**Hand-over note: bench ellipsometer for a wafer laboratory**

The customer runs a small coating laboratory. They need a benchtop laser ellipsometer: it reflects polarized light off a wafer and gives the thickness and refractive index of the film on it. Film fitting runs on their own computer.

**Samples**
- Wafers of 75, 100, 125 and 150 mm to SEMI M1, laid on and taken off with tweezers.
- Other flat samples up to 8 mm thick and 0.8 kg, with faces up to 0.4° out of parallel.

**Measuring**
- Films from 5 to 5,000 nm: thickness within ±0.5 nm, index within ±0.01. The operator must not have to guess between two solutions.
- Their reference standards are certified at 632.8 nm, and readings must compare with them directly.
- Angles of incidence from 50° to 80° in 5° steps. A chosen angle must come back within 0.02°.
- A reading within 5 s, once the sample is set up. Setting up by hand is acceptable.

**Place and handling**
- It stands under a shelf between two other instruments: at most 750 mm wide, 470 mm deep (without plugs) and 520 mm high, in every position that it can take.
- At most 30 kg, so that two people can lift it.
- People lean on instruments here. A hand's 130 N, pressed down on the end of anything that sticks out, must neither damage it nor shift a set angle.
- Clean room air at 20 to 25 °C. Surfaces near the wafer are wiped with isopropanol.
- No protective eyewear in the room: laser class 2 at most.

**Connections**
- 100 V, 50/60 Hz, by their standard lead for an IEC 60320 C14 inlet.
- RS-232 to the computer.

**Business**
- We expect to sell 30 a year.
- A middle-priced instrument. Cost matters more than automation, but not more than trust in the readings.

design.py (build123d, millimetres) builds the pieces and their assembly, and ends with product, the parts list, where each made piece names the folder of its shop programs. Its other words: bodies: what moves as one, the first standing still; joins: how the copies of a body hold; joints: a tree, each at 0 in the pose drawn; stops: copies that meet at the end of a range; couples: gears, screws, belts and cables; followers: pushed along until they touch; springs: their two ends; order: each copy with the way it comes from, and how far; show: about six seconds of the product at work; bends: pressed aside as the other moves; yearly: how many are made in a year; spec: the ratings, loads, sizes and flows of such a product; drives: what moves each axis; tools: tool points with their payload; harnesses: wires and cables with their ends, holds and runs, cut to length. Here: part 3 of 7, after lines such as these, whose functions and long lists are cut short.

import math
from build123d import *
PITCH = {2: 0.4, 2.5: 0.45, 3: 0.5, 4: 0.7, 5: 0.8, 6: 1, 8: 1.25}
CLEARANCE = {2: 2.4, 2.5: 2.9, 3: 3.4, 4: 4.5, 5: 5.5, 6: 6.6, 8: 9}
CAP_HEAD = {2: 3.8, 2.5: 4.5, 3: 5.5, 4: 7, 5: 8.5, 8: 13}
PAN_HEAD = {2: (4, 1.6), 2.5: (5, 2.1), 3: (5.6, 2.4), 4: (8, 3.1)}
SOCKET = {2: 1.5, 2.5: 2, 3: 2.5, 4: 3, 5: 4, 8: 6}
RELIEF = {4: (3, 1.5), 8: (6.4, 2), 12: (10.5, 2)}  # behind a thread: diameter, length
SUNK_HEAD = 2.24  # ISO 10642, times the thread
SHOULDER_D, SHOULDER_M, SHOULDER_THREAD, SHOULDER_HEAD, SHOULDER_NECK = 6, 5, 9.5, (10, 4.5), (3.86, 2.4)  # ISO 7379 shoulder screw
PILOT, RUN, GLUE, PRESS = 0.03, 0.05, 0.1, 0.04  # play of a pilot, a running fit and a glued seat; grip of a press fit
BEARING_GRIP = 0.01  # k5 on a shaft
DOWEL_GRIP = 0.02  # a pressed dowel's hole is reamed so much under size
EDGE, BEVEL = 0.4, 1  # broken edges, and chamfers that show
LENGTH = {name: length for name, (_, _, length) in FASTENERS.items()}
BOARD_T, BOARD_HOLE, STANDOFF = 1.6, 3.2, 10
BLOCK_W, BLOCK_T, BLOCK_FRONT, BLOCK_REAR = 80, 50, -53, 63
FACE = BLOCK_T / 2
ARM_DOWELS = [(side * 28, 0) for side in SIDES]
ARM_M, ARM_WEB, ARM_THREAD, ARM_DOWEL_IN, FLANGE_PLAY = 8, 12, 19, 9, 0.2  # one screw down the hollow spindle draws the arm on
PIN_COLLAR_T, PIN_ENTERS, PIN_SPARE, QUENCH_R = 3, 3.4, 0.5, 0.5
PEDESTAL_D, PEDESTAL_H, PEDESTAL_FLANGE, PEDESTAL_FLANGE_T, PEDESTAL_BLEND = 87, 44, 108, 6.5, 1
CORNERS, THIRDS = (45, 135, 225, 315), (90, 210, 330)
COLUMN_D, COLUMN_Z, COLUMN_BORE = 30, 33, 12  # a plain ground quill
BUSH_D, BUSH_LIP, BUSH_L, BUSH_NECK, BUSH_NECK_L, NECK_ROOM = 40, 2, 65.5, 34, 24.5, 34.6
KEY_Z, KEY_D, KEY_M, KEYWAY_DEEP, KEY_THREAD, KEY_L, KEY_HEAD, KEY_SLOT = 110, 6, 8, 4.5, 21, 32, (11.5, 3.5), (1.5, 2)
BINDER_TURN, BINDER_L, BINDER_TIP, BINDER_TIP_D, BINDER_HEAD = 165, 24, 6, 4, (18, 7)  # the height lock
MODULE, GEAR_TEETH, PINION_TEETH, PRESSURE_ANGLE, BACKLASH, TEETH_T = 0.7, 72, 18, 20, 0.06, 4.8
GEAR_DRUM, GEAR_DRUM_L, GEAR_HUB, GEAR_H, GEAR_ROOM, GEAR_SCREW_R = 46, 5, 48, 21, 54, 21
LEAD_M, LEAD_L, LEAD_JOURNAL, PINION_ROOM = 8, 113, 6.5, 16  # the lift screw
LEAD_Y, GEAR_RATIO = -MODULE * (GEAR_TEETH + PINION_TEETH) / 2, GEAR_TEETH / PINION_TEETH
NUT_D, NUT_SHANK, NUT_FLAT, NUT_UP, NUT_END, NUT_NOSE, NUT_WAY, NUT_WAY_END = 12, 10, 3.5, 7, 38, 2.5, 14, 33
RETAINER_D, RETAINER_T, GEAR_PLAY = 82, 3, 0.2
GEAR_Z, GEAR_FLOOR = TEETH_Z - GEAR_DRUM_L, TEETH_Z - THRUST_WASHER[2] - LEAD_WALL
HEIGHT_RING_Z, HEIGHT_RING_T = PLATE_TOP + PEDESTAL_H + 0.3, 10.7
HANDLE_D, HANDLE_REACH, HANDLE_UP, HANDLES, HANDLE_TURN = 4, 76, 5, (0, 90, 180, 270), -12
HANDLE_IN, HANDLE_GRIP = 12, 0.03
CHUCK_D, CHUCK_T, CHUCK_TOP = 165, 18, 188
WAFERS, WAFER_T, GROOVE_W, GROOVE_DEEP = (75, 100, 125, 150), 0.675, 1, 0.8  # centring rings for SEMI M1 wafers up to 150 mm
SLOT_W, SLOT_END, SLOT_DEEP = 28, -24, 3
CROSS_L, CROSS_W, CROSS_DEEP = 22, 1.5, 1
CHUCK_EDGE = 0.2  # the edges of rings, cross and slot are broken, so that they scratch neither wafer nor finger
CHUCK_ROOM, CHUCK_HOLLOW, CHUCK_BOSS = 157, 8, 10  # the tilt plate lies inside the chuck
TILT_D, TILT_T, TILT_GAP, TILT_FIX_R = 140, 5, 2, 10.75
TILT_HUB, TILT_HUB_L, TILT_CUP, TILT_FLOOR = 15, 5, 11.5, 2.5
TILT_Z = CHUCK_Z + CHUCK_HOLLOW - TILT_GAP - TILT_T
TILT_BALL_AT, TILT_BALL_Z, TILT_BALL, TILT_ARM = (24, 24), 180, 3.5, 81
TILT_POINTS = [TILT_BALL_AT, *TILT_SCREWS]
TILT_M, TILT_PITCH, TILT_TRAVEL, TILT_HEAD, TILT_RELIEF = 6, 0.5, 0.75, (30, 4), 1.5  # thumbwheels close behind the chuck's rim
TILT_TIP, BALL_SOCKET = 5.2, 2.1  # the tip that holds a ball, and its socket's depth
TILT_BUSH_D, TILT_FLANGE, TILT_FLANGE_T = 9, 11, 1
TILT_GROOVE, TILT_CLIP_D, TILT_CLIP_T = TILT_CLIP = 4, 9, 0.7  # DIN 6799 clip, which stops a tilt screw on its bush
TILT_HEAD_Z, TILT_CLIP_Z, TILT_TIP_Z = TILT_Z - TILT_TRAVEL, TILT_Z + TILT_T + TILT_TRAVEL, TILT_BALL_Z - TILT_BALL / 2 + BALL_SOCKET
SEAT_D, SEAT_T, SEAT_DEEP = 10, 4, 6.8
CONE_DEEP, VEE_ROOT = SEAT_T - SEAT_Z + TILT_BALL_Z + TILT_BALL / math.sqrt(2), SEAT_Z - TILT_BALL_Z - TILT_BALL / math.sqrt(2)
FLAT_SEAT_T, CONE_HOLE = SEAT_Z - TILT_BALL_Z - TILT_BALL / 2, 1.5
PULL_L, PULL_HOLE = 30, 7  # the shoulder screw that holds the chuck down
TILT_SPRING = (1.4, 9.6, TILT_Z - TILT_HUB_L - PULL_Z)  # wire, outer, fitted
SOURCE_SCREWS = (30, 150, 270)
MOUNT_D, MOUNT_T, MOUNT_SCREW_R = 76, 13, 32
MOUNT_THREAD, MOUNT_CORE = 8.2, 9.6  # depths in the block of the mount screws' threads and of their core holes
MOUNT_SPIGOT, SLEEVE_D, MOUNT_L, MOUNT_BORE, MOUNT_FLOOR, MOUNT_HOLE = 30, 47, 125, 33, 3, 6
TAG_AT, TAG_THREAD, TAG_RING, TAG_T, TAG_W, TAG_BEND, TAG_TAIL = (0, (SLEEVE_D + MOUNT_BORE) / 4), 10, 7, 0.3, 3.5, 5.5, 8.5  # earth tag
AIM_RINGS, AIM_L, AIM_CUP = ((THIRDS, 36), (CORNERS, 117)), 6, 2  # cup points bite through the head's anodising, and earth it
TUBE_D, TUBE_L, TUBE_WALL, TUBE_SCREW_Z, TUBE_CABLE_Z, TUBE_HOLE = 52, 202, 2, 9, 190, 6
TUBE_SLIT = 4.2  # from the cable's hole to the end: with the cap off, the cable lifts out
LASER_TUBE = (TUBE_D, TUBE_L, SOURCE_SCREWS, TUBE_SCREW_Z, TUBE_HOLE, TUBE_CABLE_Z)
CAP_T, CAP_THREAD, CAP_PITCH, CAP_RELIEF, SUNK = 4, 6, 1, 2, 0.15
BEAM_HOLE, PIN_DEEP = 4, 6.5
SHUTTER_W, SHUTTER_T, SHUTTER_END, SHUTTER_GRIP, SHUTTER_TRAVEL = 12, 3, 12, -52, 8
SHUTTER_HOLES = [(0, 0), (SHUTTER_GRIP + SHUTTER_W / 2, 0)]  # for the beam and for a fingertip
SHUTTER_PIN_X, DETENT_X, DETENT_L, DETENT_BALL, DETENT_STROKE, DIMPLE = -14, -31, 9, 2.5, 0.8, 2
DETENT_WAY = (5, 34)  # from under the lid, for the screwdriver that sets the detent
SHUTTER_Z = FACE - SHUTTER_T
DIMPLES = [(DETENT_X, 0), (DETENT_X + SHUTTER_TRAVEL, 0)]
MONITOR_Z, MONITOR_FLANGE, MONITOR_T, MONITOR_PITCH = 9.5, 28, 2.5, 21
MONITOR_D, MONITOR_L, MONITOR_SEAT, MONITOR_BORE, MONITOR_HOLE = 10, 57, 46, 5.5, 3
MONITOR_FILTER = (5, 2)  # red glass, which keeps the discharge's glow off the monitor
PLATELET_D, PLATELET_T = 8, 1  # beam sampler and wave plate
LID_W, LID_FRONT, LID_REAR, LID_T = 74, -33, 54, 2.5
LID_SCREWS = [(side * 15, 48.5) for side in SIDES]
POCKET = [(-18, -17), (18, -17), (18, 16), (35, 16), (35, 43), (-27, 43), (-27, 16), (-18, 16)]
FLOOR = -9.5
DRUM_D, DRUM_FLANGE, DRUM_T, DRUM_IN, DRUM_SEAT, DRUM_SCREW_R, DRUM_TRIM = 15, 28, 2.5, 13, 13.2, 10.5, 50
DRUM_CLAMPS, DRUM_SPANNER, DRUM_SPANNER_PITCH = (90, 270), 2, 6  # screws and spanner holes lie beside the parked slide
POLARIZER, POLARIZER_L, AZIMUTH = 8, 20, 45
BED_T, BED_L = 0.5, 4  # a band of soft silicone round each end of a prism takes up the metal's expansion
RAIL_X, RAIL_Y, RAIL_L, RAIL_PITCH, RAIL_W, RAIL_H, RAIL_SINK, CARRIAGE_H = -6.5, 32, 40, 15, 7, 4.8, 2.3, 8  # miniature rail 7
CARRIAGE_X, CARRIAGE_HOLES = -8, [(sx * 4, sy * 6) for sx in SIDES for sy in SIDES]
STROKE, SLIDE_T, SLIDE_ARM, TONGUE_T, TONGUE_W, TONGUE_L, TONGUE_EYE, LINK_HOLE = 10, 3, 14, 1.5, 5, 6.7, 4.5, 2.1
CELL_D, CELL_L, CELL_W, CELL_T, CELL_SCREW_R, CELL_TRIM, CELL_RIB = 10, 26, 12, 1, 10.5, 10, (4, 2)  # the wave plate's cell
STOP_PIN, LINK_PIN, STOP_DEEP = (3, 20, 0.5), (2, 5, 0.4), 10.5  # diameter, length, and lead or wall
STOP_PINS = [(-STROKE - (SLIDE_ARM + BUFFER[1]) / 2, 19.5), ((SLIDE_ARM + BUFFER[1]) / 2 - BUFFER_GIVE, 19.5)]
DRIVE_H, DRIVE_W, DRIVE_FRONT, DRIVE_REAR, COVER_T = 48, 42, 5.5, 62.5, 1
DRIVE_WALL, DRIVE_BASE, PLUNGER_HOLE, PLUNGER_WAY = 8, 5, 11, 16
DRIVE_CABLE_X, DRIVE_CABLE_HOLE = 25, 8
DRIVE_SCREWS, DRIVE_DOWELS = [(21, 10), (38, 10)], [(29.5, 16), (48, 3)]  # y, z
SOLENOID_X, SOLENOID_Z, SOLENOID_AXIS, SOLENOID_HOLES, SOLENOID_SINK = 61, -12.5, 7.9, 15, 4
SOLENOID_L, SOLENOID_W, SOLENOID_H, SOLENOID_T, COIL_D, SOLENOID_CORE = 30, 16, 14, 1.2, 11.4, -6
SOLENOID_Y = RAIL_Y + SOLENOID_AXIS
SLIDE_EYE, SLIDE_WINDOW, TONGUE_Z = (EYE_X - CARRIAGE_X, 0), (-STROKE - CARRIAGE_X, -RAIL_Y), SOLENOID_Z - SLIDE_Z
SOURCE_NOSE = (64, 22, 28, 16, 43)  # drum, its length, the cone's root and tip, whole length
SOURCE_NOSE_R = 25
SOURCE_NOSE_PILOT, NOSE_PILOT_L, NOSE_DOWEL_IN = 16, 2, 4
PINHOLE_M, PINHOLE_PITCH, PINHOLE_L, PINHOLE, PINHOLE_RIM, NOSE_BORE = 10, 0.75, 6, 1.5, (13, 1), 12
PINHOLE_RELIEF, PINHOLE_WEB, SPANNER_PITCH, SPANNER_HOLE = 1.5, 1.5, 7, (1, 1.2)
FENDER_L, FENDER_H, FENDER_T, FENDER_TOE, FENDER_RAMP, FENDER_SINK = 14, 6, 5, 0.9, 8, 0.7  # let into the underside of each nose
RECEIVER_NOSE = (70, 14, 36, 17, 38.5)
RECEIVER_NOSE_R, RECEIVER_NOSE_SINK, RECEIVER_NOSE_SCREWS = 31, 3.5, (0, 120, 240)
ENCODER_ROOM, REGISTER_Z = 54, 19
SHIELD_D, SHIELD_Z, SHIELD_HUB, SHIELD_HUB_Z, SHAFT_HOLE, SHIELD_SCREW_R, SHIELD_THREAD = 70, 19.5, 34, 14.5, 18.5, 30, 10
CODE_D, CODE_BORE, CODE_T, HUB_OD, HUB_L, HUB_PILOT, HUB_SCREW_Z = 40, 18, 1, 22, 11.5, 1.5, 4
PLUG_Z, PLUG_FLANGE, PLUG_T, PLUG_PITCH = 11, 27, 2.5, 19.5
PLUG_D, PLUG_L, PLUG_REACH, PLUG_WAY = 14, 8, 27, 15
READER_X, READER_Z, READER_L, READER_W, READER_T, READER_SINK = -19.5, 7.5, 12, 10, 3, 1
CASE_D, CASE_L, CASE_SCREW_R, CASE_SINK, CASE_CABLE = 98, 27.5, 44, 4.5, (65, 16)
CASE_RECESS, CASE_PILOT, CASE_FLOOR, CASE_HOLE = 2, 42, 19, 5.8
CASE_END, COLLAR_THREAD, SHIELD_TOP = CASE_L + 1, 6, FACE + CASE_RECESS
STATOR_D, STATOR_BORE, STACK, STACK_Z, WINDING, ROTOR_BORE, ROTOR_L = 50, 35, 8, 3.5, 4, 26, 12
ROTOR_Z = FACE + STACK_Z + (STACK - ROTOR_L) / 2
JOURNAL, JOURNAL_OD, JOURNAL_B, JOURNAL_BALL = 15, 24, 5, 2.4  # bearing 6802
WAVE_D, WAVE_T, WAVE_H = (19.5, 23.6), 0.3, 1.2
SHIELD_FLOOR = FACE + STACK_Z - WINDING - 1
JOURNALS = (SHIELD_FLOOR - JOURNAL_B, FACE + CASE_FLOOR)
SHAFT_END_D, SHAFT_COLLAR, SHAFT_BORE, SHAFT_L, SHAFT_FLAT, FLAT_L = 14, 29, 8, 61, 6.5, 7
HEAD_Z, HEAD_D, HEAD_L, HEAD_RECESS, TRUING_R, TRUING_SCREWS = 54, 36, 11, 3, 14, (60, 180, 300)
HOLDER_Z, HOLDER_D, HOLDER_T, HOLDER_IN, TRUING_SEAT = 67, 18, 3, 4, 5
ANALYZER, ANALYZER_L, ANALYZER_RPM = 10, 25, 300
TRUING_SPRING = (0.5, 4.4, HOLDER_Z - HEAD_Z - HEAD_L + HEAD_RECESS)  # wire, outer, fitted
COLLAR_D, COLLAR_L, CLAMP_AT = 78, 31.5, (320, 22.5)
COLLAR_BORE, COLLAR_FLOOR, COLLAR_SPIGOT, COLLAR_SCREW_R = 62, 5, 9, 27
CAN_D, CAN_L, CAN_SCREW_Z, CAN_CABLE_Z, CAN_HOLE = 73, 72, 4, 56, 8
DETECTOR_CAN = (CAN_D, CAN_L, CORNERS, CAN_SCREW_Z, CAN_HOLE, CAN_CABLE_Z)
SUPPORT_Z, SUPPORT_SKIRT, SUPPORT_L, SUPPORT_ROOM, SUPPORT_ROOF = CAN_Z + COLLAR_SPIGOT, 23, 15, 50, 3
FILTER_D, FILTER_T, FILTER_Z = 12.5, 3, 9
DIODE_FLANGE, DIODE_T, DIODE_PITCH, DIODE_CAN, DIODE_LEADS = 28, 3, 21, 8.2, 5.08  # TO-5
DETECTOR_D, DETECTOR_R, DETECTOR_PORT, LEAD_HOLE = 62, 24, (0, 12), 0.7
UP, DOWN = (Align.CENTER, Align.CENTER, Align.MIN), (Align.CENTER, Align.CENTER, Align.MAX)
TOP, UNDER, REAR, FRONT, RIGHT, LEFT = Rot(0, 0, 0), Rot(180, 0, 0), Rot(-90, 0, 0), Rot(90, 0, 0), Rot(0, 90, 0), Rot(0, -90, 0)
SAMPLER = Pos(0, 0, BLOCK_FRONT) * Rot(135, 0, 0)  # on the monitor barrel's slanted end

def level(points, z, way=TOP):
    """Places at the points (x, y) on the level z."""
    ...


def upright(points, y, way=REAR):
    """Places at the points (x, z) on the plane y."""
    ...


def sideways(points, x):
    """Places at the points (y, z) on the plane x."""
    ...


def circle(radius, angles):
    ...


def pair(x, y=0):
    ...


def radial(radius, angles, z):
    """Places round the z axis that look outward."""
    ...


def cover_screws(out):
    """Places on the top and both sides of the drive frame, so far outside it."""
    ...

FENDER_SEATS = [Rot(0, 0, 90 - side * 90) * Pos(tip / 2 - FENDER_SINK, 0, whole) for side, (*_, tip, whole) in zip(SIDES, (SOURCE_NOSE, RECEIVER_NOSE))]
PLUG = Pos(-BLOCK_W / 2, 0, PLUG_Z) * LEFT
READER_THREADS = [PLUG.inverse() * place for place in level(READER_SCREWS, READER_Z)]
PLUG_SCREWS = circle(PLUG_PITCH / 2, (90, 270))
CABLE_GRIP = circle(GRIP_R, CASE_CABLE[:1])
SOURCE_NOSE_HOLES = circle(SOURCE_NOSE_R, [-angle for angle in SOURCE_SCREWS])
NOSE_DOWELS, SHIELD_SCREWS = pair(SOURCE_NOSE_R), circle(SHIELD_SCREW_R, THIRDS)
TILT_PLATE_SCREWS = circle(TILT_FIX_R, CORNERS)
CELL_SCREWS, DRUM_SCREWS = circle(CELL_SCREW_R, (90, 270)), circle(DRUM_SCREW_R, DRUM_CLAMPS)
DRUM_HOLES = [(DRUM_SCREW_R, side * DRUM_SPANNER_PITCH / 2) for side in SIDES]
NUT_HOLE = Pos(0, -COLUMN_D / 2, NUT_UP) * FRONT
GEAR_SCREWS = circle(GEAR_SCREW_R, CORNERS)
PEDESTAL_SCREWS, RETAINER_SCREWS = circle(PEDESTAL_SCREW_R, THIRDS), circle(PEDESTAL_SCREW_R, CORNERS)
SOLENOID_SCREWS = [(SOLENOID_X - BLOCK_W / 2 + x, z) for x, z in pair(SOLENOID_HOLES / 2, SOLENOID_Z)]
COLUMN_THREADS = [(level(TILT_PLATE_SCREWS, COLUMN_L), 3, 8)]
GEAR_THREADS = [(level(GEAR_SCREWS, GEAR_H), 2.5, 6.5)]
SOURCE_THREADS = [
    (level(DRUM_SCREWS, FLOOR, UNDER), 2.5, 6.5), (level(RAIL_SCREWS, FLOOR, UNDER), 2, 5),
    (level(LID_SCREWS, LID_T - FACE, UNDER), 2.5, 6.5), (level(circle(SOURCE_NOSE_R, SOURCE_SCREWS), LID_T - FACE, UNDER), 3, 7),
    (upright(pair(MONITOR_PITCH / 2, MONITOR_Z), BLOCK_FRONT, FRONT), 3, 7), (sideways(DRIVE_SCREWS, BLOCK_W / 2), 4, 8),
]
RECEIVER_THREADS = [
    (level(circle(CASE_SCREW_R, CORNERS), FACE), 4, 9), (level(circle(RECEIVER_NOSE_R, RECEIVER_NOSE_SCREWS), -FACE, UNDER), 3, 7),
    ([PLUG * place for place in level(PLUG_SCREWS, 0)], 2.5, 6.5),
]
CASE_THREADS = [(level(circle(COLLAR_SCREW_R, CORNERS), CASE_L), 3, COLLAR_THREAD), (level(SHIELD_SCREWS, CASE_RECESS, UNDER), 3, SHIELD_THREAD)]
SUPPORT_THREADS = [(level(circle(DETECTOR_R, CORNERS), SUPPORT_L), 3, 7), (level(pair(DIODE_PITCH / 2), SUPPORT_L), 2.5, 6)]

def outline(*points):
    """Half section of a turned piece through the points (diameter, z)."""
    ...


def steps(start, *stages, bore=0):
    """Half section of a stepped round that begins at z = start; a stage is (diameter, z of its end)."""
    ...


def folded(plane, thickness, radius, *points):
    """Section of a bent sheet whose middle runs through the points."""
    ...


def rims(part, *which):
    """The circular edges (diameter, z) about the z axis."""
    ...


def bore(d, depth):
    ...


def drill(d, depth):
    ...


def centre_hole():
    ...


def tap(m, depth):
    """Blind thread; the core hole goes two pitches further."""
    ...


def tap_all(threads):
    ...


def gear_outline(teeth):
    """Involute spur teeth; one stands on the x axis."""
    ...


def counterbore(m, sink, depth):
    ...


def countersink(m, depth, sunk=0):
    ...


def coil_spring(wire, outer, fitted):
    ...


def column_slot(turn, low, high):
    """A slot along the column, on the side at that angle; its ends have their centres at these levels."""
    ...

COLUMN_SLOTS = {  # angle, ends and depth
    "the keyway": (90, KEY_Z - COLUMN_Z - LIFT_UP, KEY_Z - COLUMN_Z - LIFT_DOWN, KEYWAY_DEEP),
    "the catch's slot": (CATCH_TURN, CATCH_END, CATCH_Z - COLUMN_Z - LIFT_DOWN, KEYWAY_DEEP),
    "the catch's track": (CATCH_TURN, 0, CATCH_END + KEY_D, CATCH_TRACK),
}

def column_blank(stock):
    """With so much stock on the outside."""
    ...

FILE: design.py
def make_lift_column():
    """It hangs on the lift screw beside it, so its weight always lays it the same way into the bush. The keyway's ends stop the lift."""
    with BuildPart() as column:
        add(column_blank(0))
        for *slot, depth in COLUMN_SLOTS.values():
            extrude(column_slot(*slot), depth, mode=Mode.SUBTRACT)
        with Locations(NUT_HOLE):
            bore(NUT_SHANK, COLUMN_D / 2)
        tap_all(COLUMN_THREADS)
    return column.part


def make_column_key():
    (head, high), (neck, relief) = KEY_HEAD, RELIEF[KEY_M]
    with BuildPart() as key:
        revolve(steps(-KEY_L, (KEY_D - PILOT, -KEY_THREAD), (KEY_M, -high - relief), (neck, -high), (head, 0)))
        chamfer(rims(key, (head, 0), (KEY_M, -KEY_THREAD), (KEY_D - PILOT, -KEY_L)), 0.6)
        Box(head, *KEY_SLOT, align=DOWN, mode=Mode.SUBTRACT)
    return key.part


def make_height_lock():
    """A thumb screw that clamps the lift gear's drum; it leaves the column alone."""
    (head, high), (neck, relief), start = BINDER_HEAD, RELIEF[KEY_M], BINDER_TIP - BINDER_L
    with BuildPart() as screw:
        revolve(steps(-BINDER_L, (BINDER_TIP_D, start), (KEY_M, -relief), (neck, 0), (head, high)))
        chamfer(rims(screw, (BINDER_TIP_D, -BINDER_L), (head, 0), (head, high)), EDGE)
        chamfer(rims(screw, (KEY_M, start)), 0.6)
    return screw.part


def gear_blank():
    with BuildPart() as gear:
        teeth = MODULE * (GEAR_TEETH + 2), GEAR_DRUM_L + TEETH_T
        revolve(steps(0, (GEAR_DRUM - RUN, GEAR_DRUM_L), teeth, (GEAR_HUB - PILOT, GEAR_H), bore=NECK_ROOM))
        chamfer(rims(gear, (GEAR_DRUM - RUN, 0), (GEAR_HUB - PILOT, GEAR_H)), EDGE)
    return gear.part


def make_lift_gear():
    """It carries the height ring and turns the lift screw."""
    with BuildPart() as gear:
        revolve(steps(0, (GEAR_DRUM - RUN, GEAR_DRUM_L), (GEAR_HUB - PILOT, GEAR_H)))
        chamfer(rims(gear, (GEAR_DRUM - RUN, 0), (GEAR_HUB - PILOT, GEAR_H)), EDGE)
        extrude(Pos(0, 0, GEAR_DRUM_L) * gear_outline(GEAR_TEETH), TEETH_T)
        Hole(NECK_ROOM / 2)
        tap_all(GEAR_THREADS)
    return gear.part


def make_lift_screw():
    """It hangs by its pinion, whose underside is z = 0; its thread locks itself."""
    with BuildPart() as screw:
        revolve(steps(-LEAD_L, (LEAD_M, -LEAD_JOURNAL), (LEAD_M - PILOT, 0)))
        chamfer(rims(screw, (LEAD_M, -LEAD_L)), 0.7)
        extrude(gear_outline(PINION_TEETH), TEETH_T)
        with Locations(Pos(0, 0, -LEAD_L) * UNDER):
            centre_hole()
    return screw.part


def make_lift_nut():
    """Along z, counted from the column's axis. Its bond in the column cures with the lift screw through it, so that the two are in line."""
    start = COLUMN_BORE / 2 + 0.5
    with BuildPart() as nut:
        revolve(steps(start, (NUT_SHANK - PILOT, COLUMN_D / 2 + 0.5), (NUT_D, NUT_END)))
        chamfer(rims(nut, (NUT_SHANK - PILOT, start)), EDGE)
        chamfer(rims(nut, (NUT_D, NUT_END)), NUT_NOSE)
        with Locations((0, NUT_FLAT, COLUMN_D / 2)):
            Box(NUT_D, NUT_D, NUT_END, align=(Align.CENTER, Align.MIN, Align.MIN), mode=Mode.SUBTRACT)
        with Locations(upright([(0, -LEAD_Y)], NUT_D / 2)):
            bore(LEAD_M, NUT_D + 1)
    return nut.part


def make_gear_retainer():
    with BuildPart() as retainer:
        revolve(steps(0, (RETAINER_D - 2 * RUN, RETAINER_T), bore=GEAR_HUB + 0.5))
        with Locations(level(RETAINER_SCREWS, RETAINER_T)):
            countersink(3, RETAINER_T)
    return retainer.part


def make_height_ring():
    with BuildPart() as ring:
        revolve(steps(0, (PEDESTAL_D, HEIGHT_RING_T), bore=NECK_ROOM))
        Cylinder(GEAR_HUB / 2, GEAR_Z + GEAR_H - HEIGHT_RING_Z, align=UP, mode=Mode.SUBTRACT)
        chamfer(rims(ring, (PEDESTAL_D, 0), (PEDESTAL_D, HEIGHT_RING_T)), EDGE)
        with Locations(level(GEAR_SCREWS, HEIGHT_RING_T)):
            countersink(2.5, HEIGHT_RING_T)
        with Locations(radial(PEDESTAL_D / 2, HANDLES, HANDLE_UP)):
            drill(HANDLE_D, HANDLE_IN + 1)
    return ring.part


def make_ring_handle(stock=0):
    with BuildPart() as handle:
        revolve(steps(-HANDLE_IN, (HANDLE_D + HANDLE_GRIP + stock, HANDLE_REACH - PEDESTAL_D / 2)))
        chamfer(handle.edges().filter_by(GeomType.CIRCLE), 0.5 + stock / 2)
    return handle.part


def make_tilt_plate():
    """Its hub centres it in the column, and the hub's floor seats the spring that holds the chuck down."""
    with BuildPart() as plate:
        revolve(steps(-TILT_HUB_L, (TILT_HUB - PILOT, 0), (TILT_D, TILT_T), bore=PULL_HOLE))
        with Locations((0, 0, TILT_T)):
            bore(TILT_CUP, TILT_T + TILT_HUB_L - TILT_FLOOR)
        chamfer(rims(plate, (TILT_HUB - PILOT, -TILT_HUB_L), (TILT_D, 0), (TILT_D, TILT_T)), EDGE)
        with Locations(level(TILT_PLATE_SCREWS, TILT_T)):
            countersink(3, TILT_T)
        with Locations(level(TILT_POINTS, TILT_T)):
            bore(TILT_BUSH_D, TILT_T)
            bore(TILT_CUP, TILT_FLANGE_T)
    return plate.part


def tilt_plug():
    """What post and bushes share: a shank that is pressed into the tilt plate, and a flange that takes the load."""
    with BuildPart() as plug:
        revolve(steps(0, (TILT_BUSH_D + PRESS, TILT_T - TILT_FLANGE_T), (TILT_FLANGE, TILT_T)))
        chamfer(rims(plug, (TILT_BUSH_D + PRESS, 0)), EDGE)
    return plug.part


def make_tilt_bush():
    with BuildPart() as bush:
        add(tilt_plug())
        Hole(TILT_M / 2)
    return bush.part


def make_tilt_post():
    """Its ball is the point about which the chuck tilts."""
    with BuildPart() as post:
        add(tilt_plug())
        revolve(steps(TILT_T, (TILT_TIP, TILT_TIP_Z - TILT_Z)))
        with Locations((0, 0, TILT_TIP_Z - TILT_Z)):
            bore(TILT_BALL - DOWEL_GRIP, BALL_SOCKET)
    return post.part


def make_tilt_screw():
    """Its head and a clip stop it on the two ends of its bush."""
    tip, groove, (head, high) = TILT_TIP_Z - TILT_HEAD_Z, TILT_CLIP_Z - TILT_HEAD_Z, TILT_HEAD
    with BuildPart() as screw:
        threaded = (head, 0), (TILT_TIP, TILT_RELIEF), (TILT_M, groove - RUN)
        revolve(steps(-high, *threaded, (TILT_GROOVE, groove + TILT_CLIP_T), (TILT_TIP, tip)))
        chamfer(rims(screw, (head, -high), (head, 0)), EDGE)
        chamfer(rims(screw, (TILT_M, groove - RUN)), 0.3)
        with Locations((0, 0, tip)):
            bore(TILT_BALL - DOWEL_GRIP, BALL_SOCKET)
    return screw.part


def seat_blank(thickness):
    """A hardened button that is pressed into the chuck; z = 0 is its back."""
    d = SEAT_D + PRESS / 2
    return outline((0, 0), (d - 2 * EDGE, 0), (d, EDGE), (d, thickness), (0, thickness))


def make_cone_seat():
    with BuildPart() as seat:
        revolve(seat_blank(SEAT_T))
        with Locations((0, 0, SEAT_T)):
            Cone(0, CONE_DEEP, CONE_DEEP, align=DOWN, mode=Mode.SUBTRACT)
            bore(CONE_HOLE, SEAT_T)
    return seat.part


def make_vee_seat():
    with BuildPart() as seat:
        revolve(seat_blank(SEAT_T))
        with BuildSketch(Plane.XZ), Locations((0, VEE_ROOT)):
            Polygon((0, 0), (TILT_BALL, TILT_BALL), (-TILT_BALL, TILT_BALL), align=None)
            SlotCenterPoint((0, TILT_BALL / 2), (0, 0), 2 * QUENCH_R)
        extrude(amount=SEAT_D, both=True, mode=Mode.SUBTRACT)
    return seat.part


def make_flat_seat():
    with BuildPart() as seat:
        revolve(seat_blank(FLAT_SEAT_T))
    return seat.part


def make_tilt_spring():
    return coil_spring(*TILT_SPRING)


def tweezer_slot():
    with BuildSketch(Plane.XY.offset(CHUCK_T)) as slot, Locations((0, SLOT_END)):
        RectangleRounded(SLOT_W, CHUCK_D / 2 + SLOT_END + 6, 2, align=(Align.CENTER, Align.MAX))
    return slot.sketch


def make_chuck():
    with BuildPart() as chuck:
        Cylinder(CHUCK_D / 2, CHUCK_T, align=UP)
        chamfer(chuck.edges().filter_by(GeomType.CIRCLE), EDGE)
        for d in WAFERS:
            revolve(steps(CHUCK_T - GROOVE_DEEP, (d + GROOVE_W, CHUCK_T), bore=d - GROOVE_W), mode=Mode.SUBTRACT)
        extrude(tweezer_slot(), -SLOT_DEEP, mode=Mode.SUBTRACT)
        with BuildSketch(Plane.XY.offset(CHUCK_T)):
            SlotOverall(CROSS_L, CROSS_W)
            SlotOverall(CROSS_L, CROSS_W, rotation=90)
        extrude(amount=-CROSS_DEEP, mode=Mode.SUBTRACT)
        rim = rims(chuck, (CHUCK_D - 2 * EDGE, CHUCK_T))
        chamfer([edge for edge in chuck.edges().group_by(Axis.Z)[-1] if edge not in rim], CHUCK_EDGE)
        # Room for the tilt plate, seats, and the pull screw's thread
        revolve(steps(0, (CHUCK_ROOM, CHUCK_HOLLOW), bore=CHUCK_BOSS), mode=Mode.SUBTRACT)
        chamfer(rims(chuck, (CHUCK_ROOM, 0)), EDGE)
        with Locations(level(TILT_POINTS, CHUCK_HOLLOW, UNDER)):
            bore(SEAT_D, SEAT_DEEP)
        with Locations(UNDER):
            tap(SHOULDER_M, SHOULDER_THREAD + 1.5)
    return chuck.part


# ================================================================ source arm
def arm_block():
    """What both blocks share: the outside, and the holes for the disc."""
    with BuildPart() as block:
        with Locations((0, (BLOCK_FRONT + BLOCK_REAR) / 2)):
            Box(BLOCK_W, BLOCK_REAR - BLOCK_FRONT, BLOCK_T)
        chamfer(block.edges(), EDGE)
        with Locations(upright([(0, 0)], BLOCK_REAR)):
            tap(ARM_M, ARM_THREAD)
        with Locations(upright(ARM_DOWELS, BLOCK_REAR)):
            drill(5 - DOWEL_GRIP, ARM_DOWEL_IN + 1)
    return block.part


def lid_outline(play):
    with BuildSketch() as face, Locations((0, (LID_FRONT + LID_REAR) / 2)):
        RectangleRounded(LID_W - 2 * play, LID_REAR - LID_FRONT - 2 * play, 6)
    return face.sketch


def source_pocket():
    with BuildSketch(Plane.XY.offset(-FACE)) as pocket:
        Polygon(*POCKET, align=None)
        fillet(pocket.vertices(), 4.5)
    return pocket.sketch


def shutter_way():
    with BuildSketch(Plane.XY.offset(FACE)) as groove, Locations((SHUTTER_END + 4, 0)):
        RectangleRounded(SHUTTER_END - SHUTTER_GRIP, SHUTTER_W, 3.5, align=(Align.MAX, Align.CENTER))
    return groove.sketch


def make_source_block():
    with BuildPart() as block:
        add(arm_block())
        Hole(BEAM_HOLE / 2)
        # Room for polarizer and compensator, under the lid
        extrude(Pos(0, 0, -FACE) * lid_outline(0), LID_T, mode=Mode.SUBTRACT)
        extrude(source_pocket(), FACE + FLOOR, mode=Mode.SUBTRACT)
        with Locations(Pos(0, 0, FLOOR) * UNDER):
            bore(DRUM_D, DRUM_SEAT)
        # Shutter way, detent, stop pins and the nose's dowels
        extrude(shutter_way(), -SHUTTER_T, mode=Mode.SUBTRACT)
        with Locations(Pos(DETENT_X, 0, LID_T - FACE) * UNDER):
            bore(4, BLOCK_T)
            drill(*DETENT_WAY)
        with Locations(level(NOSE_DOWELS, LID_T - FACE, UNDER) + [Pos(SHUTTER_PIN_X, 0, SHUTTER_Z)]):
            drill(3 - DOWEL_GRIP, PIN_DEEP)
        with Locations(level(STOP_PINS, FLOOR, UNDER)):
            drill(3 - DOWEL_GRIP, STOP_DEEP)
        # Monitor
        with Locations(upright([(0, MONITOR_Z)], BLOCK_FRONT, FRONT)):
            drill(MONITOR_D, MONITOR_L + 2)
        # Compensator drive
        with Locations(Pos(BLOCK_W / 2, RAIL_Y, SOLENOID_Z) * RIGHT):
            bore(PLUNGER_HOLE, PLUNGER_WAY)
        with Locations(sideways(DRIVE_DOWELS, BLOCK_W / 2)):
            drill(3 - DOWEL_GRIP, PIN_DEEP)
        # Laser mount: flat-bottomed core holes leave a wall over the monitor's bore
        with Locations(level(circle(MOUNT_SCREW_R, SOURCE_SCREWS), FACE)):
            bore(4, MOUNT_THREAD)
            bore(4 - PITCH[4], MOUNT_CORE)
        tap_all(SOURCE_THREADS)
    return block.part


def lid_blank():
    with BuildSketch() as blank:
        add(lid_outline(0.2))
        Circle(SOURCE_NOSE_PILOT / 2 + 0.15, mode=Mode.SUBTRACT)
        with Locations(circle(SOURCE_NOSE_R, SOURCE_SCREWS) + NOSE_DOWELS):
            Circle(CLEARANCE[3] / 2, mode=Mode.SUBTRACT)
    return blank.sketch


def make_block_lid():
    with BuildPart() as lid:
        extrude(lid_blank(), LID_T)
        with Locations(level(LID_SCREWS, 0, UNDER)):
            countersink(2.5, LID_T)
    return lid.part


def nose_outline(drum, length, root, tip, whole, pilot):
    """z = 0 lies on the block; the tip takes a pinhole."""
    back = [(NOSE_BORE, -NOSE_PILOT_L), (pilot - 2 * EDGE, -NOSE_PILOT_L), (pilot, EDGE - NOSE_PILOT_L), (pilot, 0)]
    outside = [(drum, 0), (drum, length - EDGE), (drum - 2 * EDGE, length), (root, length), (tip, whole)]
    rim, seat = PINHOLE_RIM[0], whole - PINHOLE_RIM[1]
    inside = [(rim, whole), (rim, seat), (PINHOLE_M, seat), (PINHOLE_M, whole - PINHOLE_L), (NOSE_BORE, whole - PINHOLE_L)]
    return outline(*back, *outside, *inside)


def fender_slot(seat):
    with BuildSketch(Plane(seat * RIGHT)) as slot:
        SlotCenterToCenter(2 * FENDER_L, FENDER_T + 2 * GLUE)
    return slot.sketch


def make_nose_fender():
    """Above the lift's catch it stops an arm that swings back: it lands on the chuck's bare rim while nose and wafer are still apart.
    Its end at y = 0 is bonded flush with the nose's tip."""
    with BuildPart() as fender:
        with BuildSketch():
            Polygon((0, 0), (0, -FENDER_L), (FENDER_H, -FENDER_L), (FENDER_H, -FENDER_RAMP), (FENDER_TOE, 0), align=None)
        extrude(amount=FENDER_T)
    return fender.part

def make_source_nose():
    with BuildPart() as nose:
        revolve(nose_outline(*SOURCE_NOSE, SOURCE_NOSE_PILOT))
        extrude(fender_slot(FENDER_SEATS[0]), 2 * FENDER_H, mode=Mode.SUBTRACT)
        with Locations(SOURCE_NOSE_HOLES):
            Hole(CLEARANCE[3] / 2)
        with Locations(level(NOSE_DOWELS, 0, UNDER)):  # dowels through the lid keep the pinhole on the block's axis
            drill(3 + PILOT, PIN_DEEP)
    return nose.part


def make_pinhole():
    rim_d, rim_t = PINHOLE_RIM
    with BuildPart() as pinhole:
        revolve(steps(-PINHOLE_L, (PINHOLE_M, -rim_t - PINHOLE_RELIEF), (PINHOLE_M - PINHOLE_RELIEF, -rim_t), (rim_d - 0.2, 0), bore=PINHOLE))
        chamfer(rims(pinhole, (PINHOLE_M, -PINHOLE_L)), 0.5)
        with Locations(Pos(0, 0, -PINHOLE_L) * UNDER):
            drill(BEAM_HOLE, PINHOLE_L - PINHOLE_WEB)
        with Locations(pair(SPANNER_PITCH / 2)):
            drill(*SPANNER_HOLE)
    return pinhole.part


def trim_slots(radius, middles, trim, m):
    """Slots for screws of size m, in which an azimuth is turned so many degrees either way."""
    with BuildSketch() as slots:
        for middle in middles:
            with BuildLine(mode=Mode.PRIVATE):
                arc = CenterArc((0, 0), radius, middle - trim, 2 * trim)
            SlotArc(arc, CLEARANCE[m])
    return slots.sketch


def drum_slots():
    return trim_slots(DRUM_SCREW_R, DRUM_CLAMPS, DRUM_TRIM, 2.5)


def make_polarizer_drum():
    """A pin spanner beside the beam turns it, past 0 and 90 degrees for the calibration that finds the plane of incidence."""
    with BuildPart() as drum:
        revolve(steps(DRUM_IN - POLARIZER_L, (DRUM_D, -DRUM_T), (DRUM_FLANGE, 0), (DRUM_D - PILOT, DRUM_IN)))
        chamfer(rims(drum, (DRUM_D - PILOT, DRUM_IN)), EDGE)
        Box(POLARIZER + 2 * BED_T, POLARIZER + 2 * BED_T, 2 * POLARIZER_L, (0, 0, AZIMUTH), mode=Mode.SUBTRACT)
        extrude(drum_slots(), DRUM_T, both=True, mode=Mode.SUBTRACT)
        with Locations(DRUM_HOLES):
            Hole(DRUM_SPANNER / 2)
    return drum.part


def slide_outline(end):
    """The plate on the carriage with its arm for the wave plate, and its nose as far as x = end."""
    x, y, half = SLIDE_WINDOW[0], SLIDE_WINDOW[1] - CELL_SCREW_R - CELL_RIB[0] / 2, TONGUE_W / 2
    left, right = x - SLIDE_ARM / 2, x + SLIDE_ARM / 2
    with BuildSketch() as blank:
        Polygon((left, y), (right, y), (right, -9), (8, -9), (14, -half), (end, -half), (end, half), (14, half), (8, 9), (left, 9), align=None)
        fillet([blank.vertices().sort_by_distance((*corner, 0))[0] for corner in ((right, -9), (14, -half), (14, half))], 1.6)
    return blank.sketch


def make_compensator_slide():
    """z = 0 lies on the carriage; a post on the nose carries the tongue that enters the plunger."""
    post = SLIDE_EYE[0] - TONGUE_EYE
    with BuildPart() as slide:
        extrude(slide_outline(post), -SLIDE_T)
        with Locations((post - TONGUE_W / 2, 0)):
            Box(TONGUE_W, TONGUE_W, TONGUE_Z + TONGUE_T / 2, align=UP)
        with Locations((post, 0, TONGUE_Z)):
            Box(TONGUE_L, TONGUE_W, TONGUE_T, align=(Align.MIN, Align.CENTER, Align.CENTER))
        with Locations(SLIDE_EYE):
            Hole(LINK_HOLE / 2)
        with Locations(CARRIAGE_HOLES):
            Hole(CLEARANCE[2] / 2)
        with Locations((*SLIDE_WINDOW, -SLIDE_T)):
            Box(SLIDE_ARM, CELL_L + 2, CELL_T, align=UP, mode=Mode.SUBTRACT)
            Hole(CELL_D / 2)
        with Locations(SLIDE_WINDOW), Locations(CELL_SCREWS):
            Box(SLIDE_ARM, *CELL_RIB, align=UP)
            Hole(2 / 2)
    return slide.part


def cell_slots():
    return trim_slots(CELL_SCREW_R, (90, 270), CELL_TRIM, 2)


def make_wave_plate_cell():
    """The plate is glued in with its flat along the flange; the cell is then turned in the beam to extinction, and locked."""
    high = SLIDE_T - CELL_T
    with BuildPart() as cell:
        with BuildSketch():
            SlotOverall(CELL_L, CELL_W, rotation=90)
            add(cell_slots(), mode=Mode.SUBTRACT)
        extrude(amount=-CELL_T)
        Cylinder((CELL_D - RUN) / 2, high, align=UP)
        revolve(steps(-CELL_T, (PLATELET_D - 2, high - SLIDE_T / 2), (PLATELET_D + GLUE, high)), mode=Mode.SUBTRACT)
    return cell.part


def drive_room():
    """Between the drive frame's walls, and open to both sides."""
    front, rear, pad = DRIVE_FRONT + DRIVE_WALL, DRIVE_REAR - DRIVE_WALL, SOLENOID_Z + SOLENOID_W / 2
    with BuildSketch(Plane.YZ.offset(DRIVE_BASE)) as room:
        Polygon((front, -DRIVE_W), (SOLENOID_Y, -DRIVE_W), (SOLENOID_Y, pad), (rear, pad), (rear, DRIVE_W), (front, DRIVE_W), align=None)
        fillet(room.vertices().sort_by_distance((SOLENOID_Y, pad, 0))[1:], 8.5)
    return room.sketch


def make_drive_frame():
    """x = 0 lies on the source block. Two end walls carry the cover; the solenoid seats on the rear wall's pad."""
    with BuildPart() as frame:
        with Locations((0, DRIVE_FRONT)):
            Box(DRIVE_H, DRIVE_REAR - DRIVE_FRONT, DRIVE_W, align=(Align.MIN, Align.MIN, Align.CENTER))
        chamfer(frame.edges().filter_by(Axis.Y).group_by(Axis.X)[-1], COVER_T)
        extrude(drive_room(), DRIVE_H, mode=Mode.SUBTRACT)
        for points, d in (([(RAIL_Y, SOLENOID_Z)], PLUNGER_HOLE), (DRIVE_SCREWS, CLEARANCE[4]), (DRIVE_DOWELS, 3 + PILOT)):
            with Locations(sideways(points, DRIVE_BASE)):
                bore(d, DRIVE_BASE)
        with Locations(upright(SOLENOID_SCREWS, DRIVE_REAR)):
            counterbore(3, SOLENOID_SINK, DRIVE_REAR - SOLENOID_Y)
        with Locations(upright([(DRIVE_CABLE_X, 0)], DRIVE_FRONT, FRONT)):
            bore(DRIVE_CABLE_HOLE, DRIVE_WALL)
        tap_all([(cover_screws(0), 2, LENGTH["Cover screw"])])
    return frame.part


COVER_TOP, COVER_SIDE = DRIVE_H + COVER_T / 2, (DRIVE_W + COVER_T) / 2
COVER_LINE = [(EDGE, -COVER_SIDE), (COVER_TOP, -COVER_SIDE), (COVER_TOP, COVER_SIDE), (EDGE, COVER_SIDE)]


def make_drive_cover():
    with BuildPart() as cover:
        extrude(folded(Plane.XZ.offset(-DRIVE_FRONT), COVER_T, COVER_T, *COVER_LINE), DRIVE_REAR - DRIVE_FRONT, dir=(0, 1, 0))
        with Locations(cover_screws(COVER_T)):
            bore(CLEARANCE[2], COVER_T)
    return cover.part


def barrel_blank():
    glass, thickness = MONITOR_FILTER
    with BuildPart() as barrel:
        revolve(steps(-MONITOR_L, (MONITOR_D - RUN, 0), (MONITOR_FLANGE, MONITOR_T)))
        chamfer(rims(barrel, (MONITOR_FLANGE, MONITOR_T)), EDGE)
        seats = (MONITOR_HOLE, -MONITOR_SEAT), (glass + GLUE, thickness - MONITOR_SEAT), (MONITOR_BORE, MONITOR_T)
        revolve(steps(-MONITOR_L, *seats), mode=Mode.SUBTRACT)
    return barrel.part


def make_monitor_barrel():
    with BuildPart() as barrel:
        add(barrel_blank())
        with Locations(pair(MONITOR_PITCH / 2)):
            Hole(CLEARANCE[3] / 2)
        # Beam hole and slanted end
        with Locations(upright([(0, BLOCK_FRONT)], MONITOR_D / 2)):
            bore(MONITOR_HOLE, MONITOR_D)
        split(bisect_by=Plane(SAMPLER), keep=Keep.BOTTOM)
    return barrel.part


def shutter_slot():
    with BuildSketch() as slot, Locations((SHUTTER_PIN_X + SHUTTER_TRAVEL / 2, 0)):
        SlotOverall(SHUTTER_TRAVEL + 3, 3.2)
    return slot.sketch


def make_shutter():
    with BuildPart() as shutter:
        with BuildSketch(), Locations((SHUTTER_END, 0)):
            RectangleRounded(SHUTTER_END - SHUTTER_GRIP, SHUTTER_W - 2 * RUN, 2, align=(Align.MAX, Align.CENTER))
        extrude(amount=SHUTTER_T - 2 * RUN)
        extrude(shutter_slot(), SHUTTER_T, mode=Mode.SUBTRACT)
        with Locations(SHUTTER_HOLES):
            Hole(BEAM_HOLE / 2)
        with Locations(DIMPLES):
            Cone(DIMPLE / 2, 0, DIMPLE / 2, align=UP, mode=Mode.SUBTRACT)
    return shutter.part


def make_laser_mount():
    """The end of its sleeve is bare for the earth tag."""
    inner = TUBE_D - 2 * TUBE_WALL
    wall = (inner - MOUNT_BORE) / 2
    with BuildPart() as mount:
        revolve(steps(0, (MOUNT_D, MOUNT_T), (inner - RUN, MOUNT_SPIGOT), (SLEEVE_D, MOUNT_L)))
        revolve(steps(0, (MOUNT_HOLE, MOUNT_FLOOR), (MOUNT_BORE, MOUNT_L)), mode=Mode.SUBTRACT)
        chamfer(rims(mount, (MOUNT_D, MOUNT_T)), BEVEL)
        chamfer(rims(mount, (inner - RUN, MOUNT_SPIGOT), (SLEEVE_D, MOUNT_L), (MOUNT_BORE, MOUNT_L)), EDGE)
        with Locations(level(circle(MOUNT_SCREW_R, SOURCE_SCREWS), MOUNT_T)):
            bore(CLEARANCE[4], MOUNT_T)
        with Locations(radial(inner / 2, SOURCE_SCREWS, MOUNT_T + TUBE_SCREW_Z)):
            bore(2.5, wall + 1)
        for angles, z in AIM_RINGS:
            with Locations(radial(SLEEVE_D / 2, angles, z)):
                bore(4, wall)
        with Locations((*TAG_AT, MOUNT_L)):
            tap(4, TAG_THREAD)
    return mount.part


def cap_thread(d):
    """The fine thread inside the end of a tube of this diameter."""
    return d - 2 * TUBE_WALL + CAP_PITCH


def cover_tube(d, length, screws, screw_z, hole, hole_z):
    with BuildPart() as tube:
        revolve(steps(0, (d, length), bore=d - 2 * TUBE_WALL))
        chamfer(rims(tube, (d, length)), EDGE)
        with Locations((0, 0, length)):
            bore(cap_thread(d), CAP_THREAD + 2 * CAP_PITCH)
        with Locations(radial(d / 2, screws, screw_z)):
            countersink(2.5, 2 * TUBE_WALL, SUNK)
        with Locations(radial(d / 2, [90], hole_z)):
            bore(hole, 2 * TUBE_WALL)
    return tube.part


def end_cap(d):
    with BuildPart() as cap:
        revolve(steps(-CAP_THREAD, (cap_thread(d), -CAP_RELIEF), (cap_thread(d) - CAP_RELIEF, 0), (d, CAP_T)))
        chamfer(rims(cap, (d, 0), (d, CAP_T)), EDGE)
        chamfer(rims(cap, (cap_thread(d), -CAP_THREAD)), 0.7)
    return cap.part


def tube_slit():
    with BuildSketch(Plane.XZ.offset(-TUBE_D / 2)) as slit, Locations((0, TUBE_L)):
        SlotCenterToCenter(2 * (TUBE_L - TUBE_CABLE_Z), TUBE_SLIT, rotation=90)
    return slit.sketch


def make_laser_tube():
    with BuildPart() as tube:
        add(cover_tube(*LASER_TUBE))
        extrude(tube_slit(), 2 * TUBE_WALL, mode=Mode.SUBTRACT)
    return tube.part


def make_tube_cap():
    return end_cap(TUBE_D)


# ================================================================ receiver arm
def make_receiver_block():
    with BuildPart() as block:
        add(arm_block())
        # Encoder room and the motor's register
        revolve(steps(-FACE, (ENCODER_ROOM, REGISTER_Z), (SHIELD_D, FACE)), mode=Mode.SUBTRACT)
        chamfer(rims(block, (ENCODER_ROOM, -FACE), (SHIELD_D, FACE)), EDGE)
        with Locations(PLUG):
            bore(PLUG_D, PLUG_WAY)
        tap_all(RECEIVER_THREADS)
    return block.part


def make_reader_holder():
    """A flanged plug whose tongue holds the encoder's reader under the code wheel; z = 0 lies on the block."""
    with BuildPart() as holder:
        revolve(steps(-PLUG_REACH, (PLUG_D - PILOT, 0), (PLUG_FLANGE, PLUG_T), bore=MONITOR_BORE))
        chamfer(rims(holder, (PLUG_D - PILOT, -PLUG_REACH), (PLUG_FLANGE, PLUG_T)), EDGE)
        with Locations(level(PLUG_SCREWS, PLUG_T)):
            countersink(2.5, PLUG_T)
        # Tongue
        with Locations((READER_Z - PLUG_Z, 0, -PLUG_L)):
            Box(PLUG_D, PLUG_D, PLUG_REACH, align=(Align.MIN, Align.CENTER, Align.MAX), mode=Mode.SUBTRACT)
        with Locations(READER_THREADS):
            bore(2, PLUG_D / 2)
    return holder.part


def make_receiver_nose():
    with BuildPart() as nose:
        revolve(nose_outline(*RECEIVER_NOSE, ENCODER_ROOM - RUN))
        extrude(fender_slot(FENDER_SEATS[1]), 2 * FENDER_H, mode=Mode.SUBTRACT)
        with Locations(level(circle(RECEIVER_NOSE_R, RECEIVER_NOSE_SCREWS), RECEIVER_NOSE[1])):
            counterbore(3, RECEIVER_NOSE_SINK, RECEIVER_NOSE[1])
    return nose.part


def make_motor_case():
    stator = STATOR_D + GLUE / 2
    with BuildPart() as case:
        revolve(steps(0, (CASE_D, CASE_L), (CASE_PILOT - PILOT, CASE_END)))
        rooms = (SHIELD_D, CASE_RECESS), (stator, STACK_Z + STACK), (STATOR_D - 1.5, CASE_FLOOR)
        revolve(steps(0, *rooms, (JOURNAL_OD, CASE_FLOOR + JOURNAL_B), (JOURNAL_OD - 3, CASE_END)), mode=Mode.SUBTRACT)
        chamfer(rims(case, (SHIELD_D, 0), (CASE_D, 0), (stator, CASE_RECESS), (JOURNAL_OD, CASE_FLOOR)), EDGE)
        chamfer(rims(case, (CASE_D, CASE_L)), BEVEL)
        with Locations(level(circle(CASE_SCREW_R, CORNERS), CASE_L)):
            counterbore(4, CASE_SINK, CASE_L)
        tap_all(CASE_THREADS)
        with Locations(radial(CASE_D / 2, CASE_CABLE[:1], CASE_CABLE[1])):
            bore(CASE_HOLE, (CASE_D - STATOR_BORE) / 2)
        with Locations(level(CABLE_GRIP, 0, UNDER)):
            bore(4, CASE_CABLE[1])
    return case.part


def make_bearing_shield():
    """It closes the motor, holds the sprung bearing, and centres the case on the block; z is the arm's."""
    with BuildPart() as shield:
        revolve(steps(SHIELD_HUB_Z, (SHIELD_HUB, SHIELD_Z), (SHIELD_D - PILOT, SHIELD_TOP)))
        revolve(steps(SHIELD_HUB_Z, (SHAFT_HOLE, JOURNALS[0] - WAVE_H), (JOURNAL_OD, SHIELD_FLOOR), (STATOR_D, SHIELD_TOP)), mode=Mode.SUBTRACT)
        chamfer(rims(shield, (SHIELD_HUB, SHIELD_HUB_Z), (SHIELD_D - PILOT, SHIELD_Z), (SHIELD_D - PILOT, SHIELD_TOP), (JOURNAL_OD, SHIELD_FLOOR)), EDGE)
        with Locations(level(SHIELD_SCREWS, SHIELD_Z, UNDER)):
            countersink(3, SHIELD_TOP - SHIELD_Z)
    return shield.part


def shaft_blank(stock):
    """The hollow shaft without its flats, with so much stock on the journals."""
    inner, outer = JOURNALS
    end, seat, shoulder = SHAFT_END_D - PILOT, JOURNAL + BEARING_GRIP + stock, JOURNAL + 2.5
    with BuildPart() as shaft:
        stages = [(end, inner), (seat, inner + JOURNAL_B), (shoulder, ROTOR_Z), (ROTOR_BORE - PILOT, ROTOR_Z + ROTOR_L)]
        stages += [(SHAFT_COLLAR, outer - 3), (shoulder, outer), (seat, outer + JOURNAL_B), (end, SHAFT_L)]
        revolve(steps(0, *stages, bore=SHAFT_BORE))
        chamfer(rims(shaft, (end, 0), (end, SHAFT_L), (ROTOR_BORE - PILOT, ROTOR_Z)), 0.3)
        chamfer(rims(shaft, (seat, inner), (seat, outer + JOURNAL_B)), 0.3 + stock / 2)
        chamfer(rims(shaft, (SHAFT_BORE, 0), (SHAFT_BORE, SHAFT_L)), EDGE)
    return shaft.part


def make_hollow_shaft():
    with BuildPart() as shaft:
        add(shaft_blank(0))
        with Locations((SHAFT_FLAT, 0, 0), (SHAFT_FLAT, 0, SHAFT_L)):  # flats for the set screws
            Box(1, SHAFT_END_D, 2 * FLAT_L, align=(Align.MIN, Align.CENTER, Align.CENTER), mode=Mode.SUBTRACT)
    return shaft.part


def make_encoder_hub():
    with BuildPart() as hub:
        revolve(steps(0, (HUB_OD, HUB_L), (CODE_BORE - RUN, HUB_L + HUB_PILOT), bore=SHAFT_END_D))
        with Locations(radial(HUB_OD / 2, [0], HUB_SCREW_Z)):
            bore(3, HUB_OD / 2)
    return hub.part


def make_shaft_flange():
    with BuildPart() as flange:
        Cylinder(HEAD_D / 2, HEAD_L, align=UP)
        chamfer(flange.edges().filter_by(GeomType.CIRCLE), EDGE)
        revolve(steps(0, (SHAFT_END_D, SHAFT_L - HEAD_Z), (SHAFT_BORE, HEAD_L - HEAD_RECESS), (HOLDER_D, HEAD_L)), mode=Mode.SUBTRACT)
        with Locations(level(circle(TRUING_R, TRUING_SCREWS), HEAD_L)):
            bore(TRUING_SEAT, HEAD_RECESS)
            bore(2.5, HEAD_L)
        with Locations(radial(HEAD_D / 2, [0], (SHAFT_L - HEAD_Z) / 2)):
            bore(3, HEAD_D / 2)
    return flange.part


def make_prism_holder():
    """Three screws draw it against three springs, and so true the prism to the axis."""
    with BuildPart() as holder:
        revolve(steps(-HOLDER_IN, (HOLDER_D - RUN, 0), (HEAD_D, HOLDER_T), (HOLDER_D, ANALYZER_L - HOLDER_IN)))
        chamfer(rims(holder, (HOLDER_D - RUN, -HOLDER_IN)), EDGE)
        Box(ANALYZER + 2 * BED_T, ANALYZER + 2 * BED_T, 2 * ANALYZER_L, mode=Mode.SUBTRACT)
        with Locations(circle(TRUING_R, TRUING_SCREWS)):
            Hole(CLEARANCE[2.5] / 2)
    return holder.part


def make_truing_spring():
    return coil_spring(*TRUING_SPRING)


def make_analyzer_collar():
    inner, end, wall = CAN_D - 2 * TUBE_WALL, COLLAR_L + COLLAR_SPIGOT, (COLLAR_D - COLLAR_BORE) / 2
    with BuildPart() as collar:
        revolve(steps(0, (COLLAR_D, COLLAR_L), (inner - RUN, end)))
        revolve(steps(0, (CASE_PILOT, COLLAR_FLOOR), (COLLAR_BORE, end)), mode=Mode.SUBTRACT)
        chamfer(rims(collar, (COLLAR_D, COLLAR_L), (inner - RUN, end), (COLLAR_BORE, end), (CASE_PILOT, 0)), EDGE)
        with Locations(level(circle(COLLAR_SCREW_R, CORNERS), COLLAR_FLOOR)):
            bore(CLEARANCE[3], COLLAR_FLOOR)
        with Locations(radial(inner / 2, CORNERS, COLLAR_L + CAN_SCREW_Z)):
            bore(2.5, wall)
        with Locations(radial(COLLAR_D / 2, CLAMP_AT[:1], CLAMP_AT[1])):
            bore(3, wall + 1)
    return collar.part


def make_detector_support():
    with BuildPart() as support:
        revolve(steps(-SUPPORT_SKIRT, (COLLAR_BORE - RUN, 0), (COLLAR_BORE + 4, 4), (2 * DETECTOR_R + 8, SUPPORT_L)))
        revolve(steps(-SUPPORT_SKIRT, (SUPPORT_ROOM, SUPPORT_ROOF), (PINHOLE_M, FILTER_Z), (FILTER_D + GLUE, SUPPORT_L)), mode=Mode.SUBTRACT)
        chamfer(rims(support, (COLLAR_BORE - RUN, -SUPPORT_SKIRT)), EDGE)
        tap_all(SUPPORT_THREADS)
    return support.part


def make_diode_holder():
    """Its nose keeps the filter on its seat."""
    with BuildPart() as holder:
        revolve(steps(FILTER_Z + FILTER_T - SUPPORT_L, (FILTER_D, 0), (DIODE_FLANGE, DIODE_T), bore=DIODE_CAN + GLUE))
        with Locations(pair(DIODE_PITCH / 2)):
            Hole(CLEARANCE[2.5] / 2)
    return holder.part


def make_detector_board():
    with BuildPart() as board:
        Cylinder(DETECTOR_D / 2, BOARD_T, align=UP)
        with Locations(circle(DETECTOR_R, CORNERS)):
            Hole(BOARD_HOLE / 2)
        with Locations(pair(DIODE_LEADS / 2)):
            Hole(LEAD_HOLE / 2)
    return board.part


def make_detector_can():
    return cover_tube(*DETECTOR_CAN)


def make_can_cap():
    return end_cap(CAN_D)


# ================================================================ standard parts
def screw_outline(m, length, *head):
    return outline(*head, (m, PITCH[m] / 2 - length), (m - PITCH[m], -length), (0, -length))


def hexagon(across, z):
    with BuildSketch(Plane.XY.offset(z)) as face:
        RegularPolygon(across / 2, 6, major_radius=False)
    return face.sketch


def make_cap_screw(m, length):
    head = CAP_HEAD[m]
    with BuildPart() as screw:
        revolve(screw_outline(m, length, (0, m), (head - m / 5, m), (head, m - m / 10), (head, 0), (m, 0)))
        extrude(hexagon(SOCKET[m], m), -m / 2, mode=Mode.SUBTRACT)
    return screw.part


def make_pan_screw(m, length):
    head, high = PAN_HEAD[m]
    with BuildPart() as screw:
        revolve(screw_outline(m, length, (0, high), (head, high), (head, 0), (m, 0)))
        fillet(rims(screw, (head, high)), high / 2)
        with Locations(Pos(0, 0, high), Pos(0, 0, high) * Rot(0, 0, 90)):
            Box(m, m / 4, high / 2, align=DOWN, mode=Mode.SUBTRACT)
    return screw.part


def make_sunk_screw(m, length):
    cone = (SUNK_HEAD - 1) * m / 2
    with BuildPart() as screw:
        revolve(screw_outline(m, length, (0, 0), (SUNK_HEAD * m, 0), (m, -cone)))
        extrude(hexagon(SOCKET[m] - 0.5, 0), -m / 2.5, mode=Mode.SUBTRACT)
    return screw.part


def make_set_screw(m, length):
    with BuildPart() as screw:
        revolve(screw_outline(m, length, (0, 0), (m, 0)))
        extrude(hexagon(m / 2, 0), -m / 2, mode=Mode.SUBTRACT)
    return screw.part
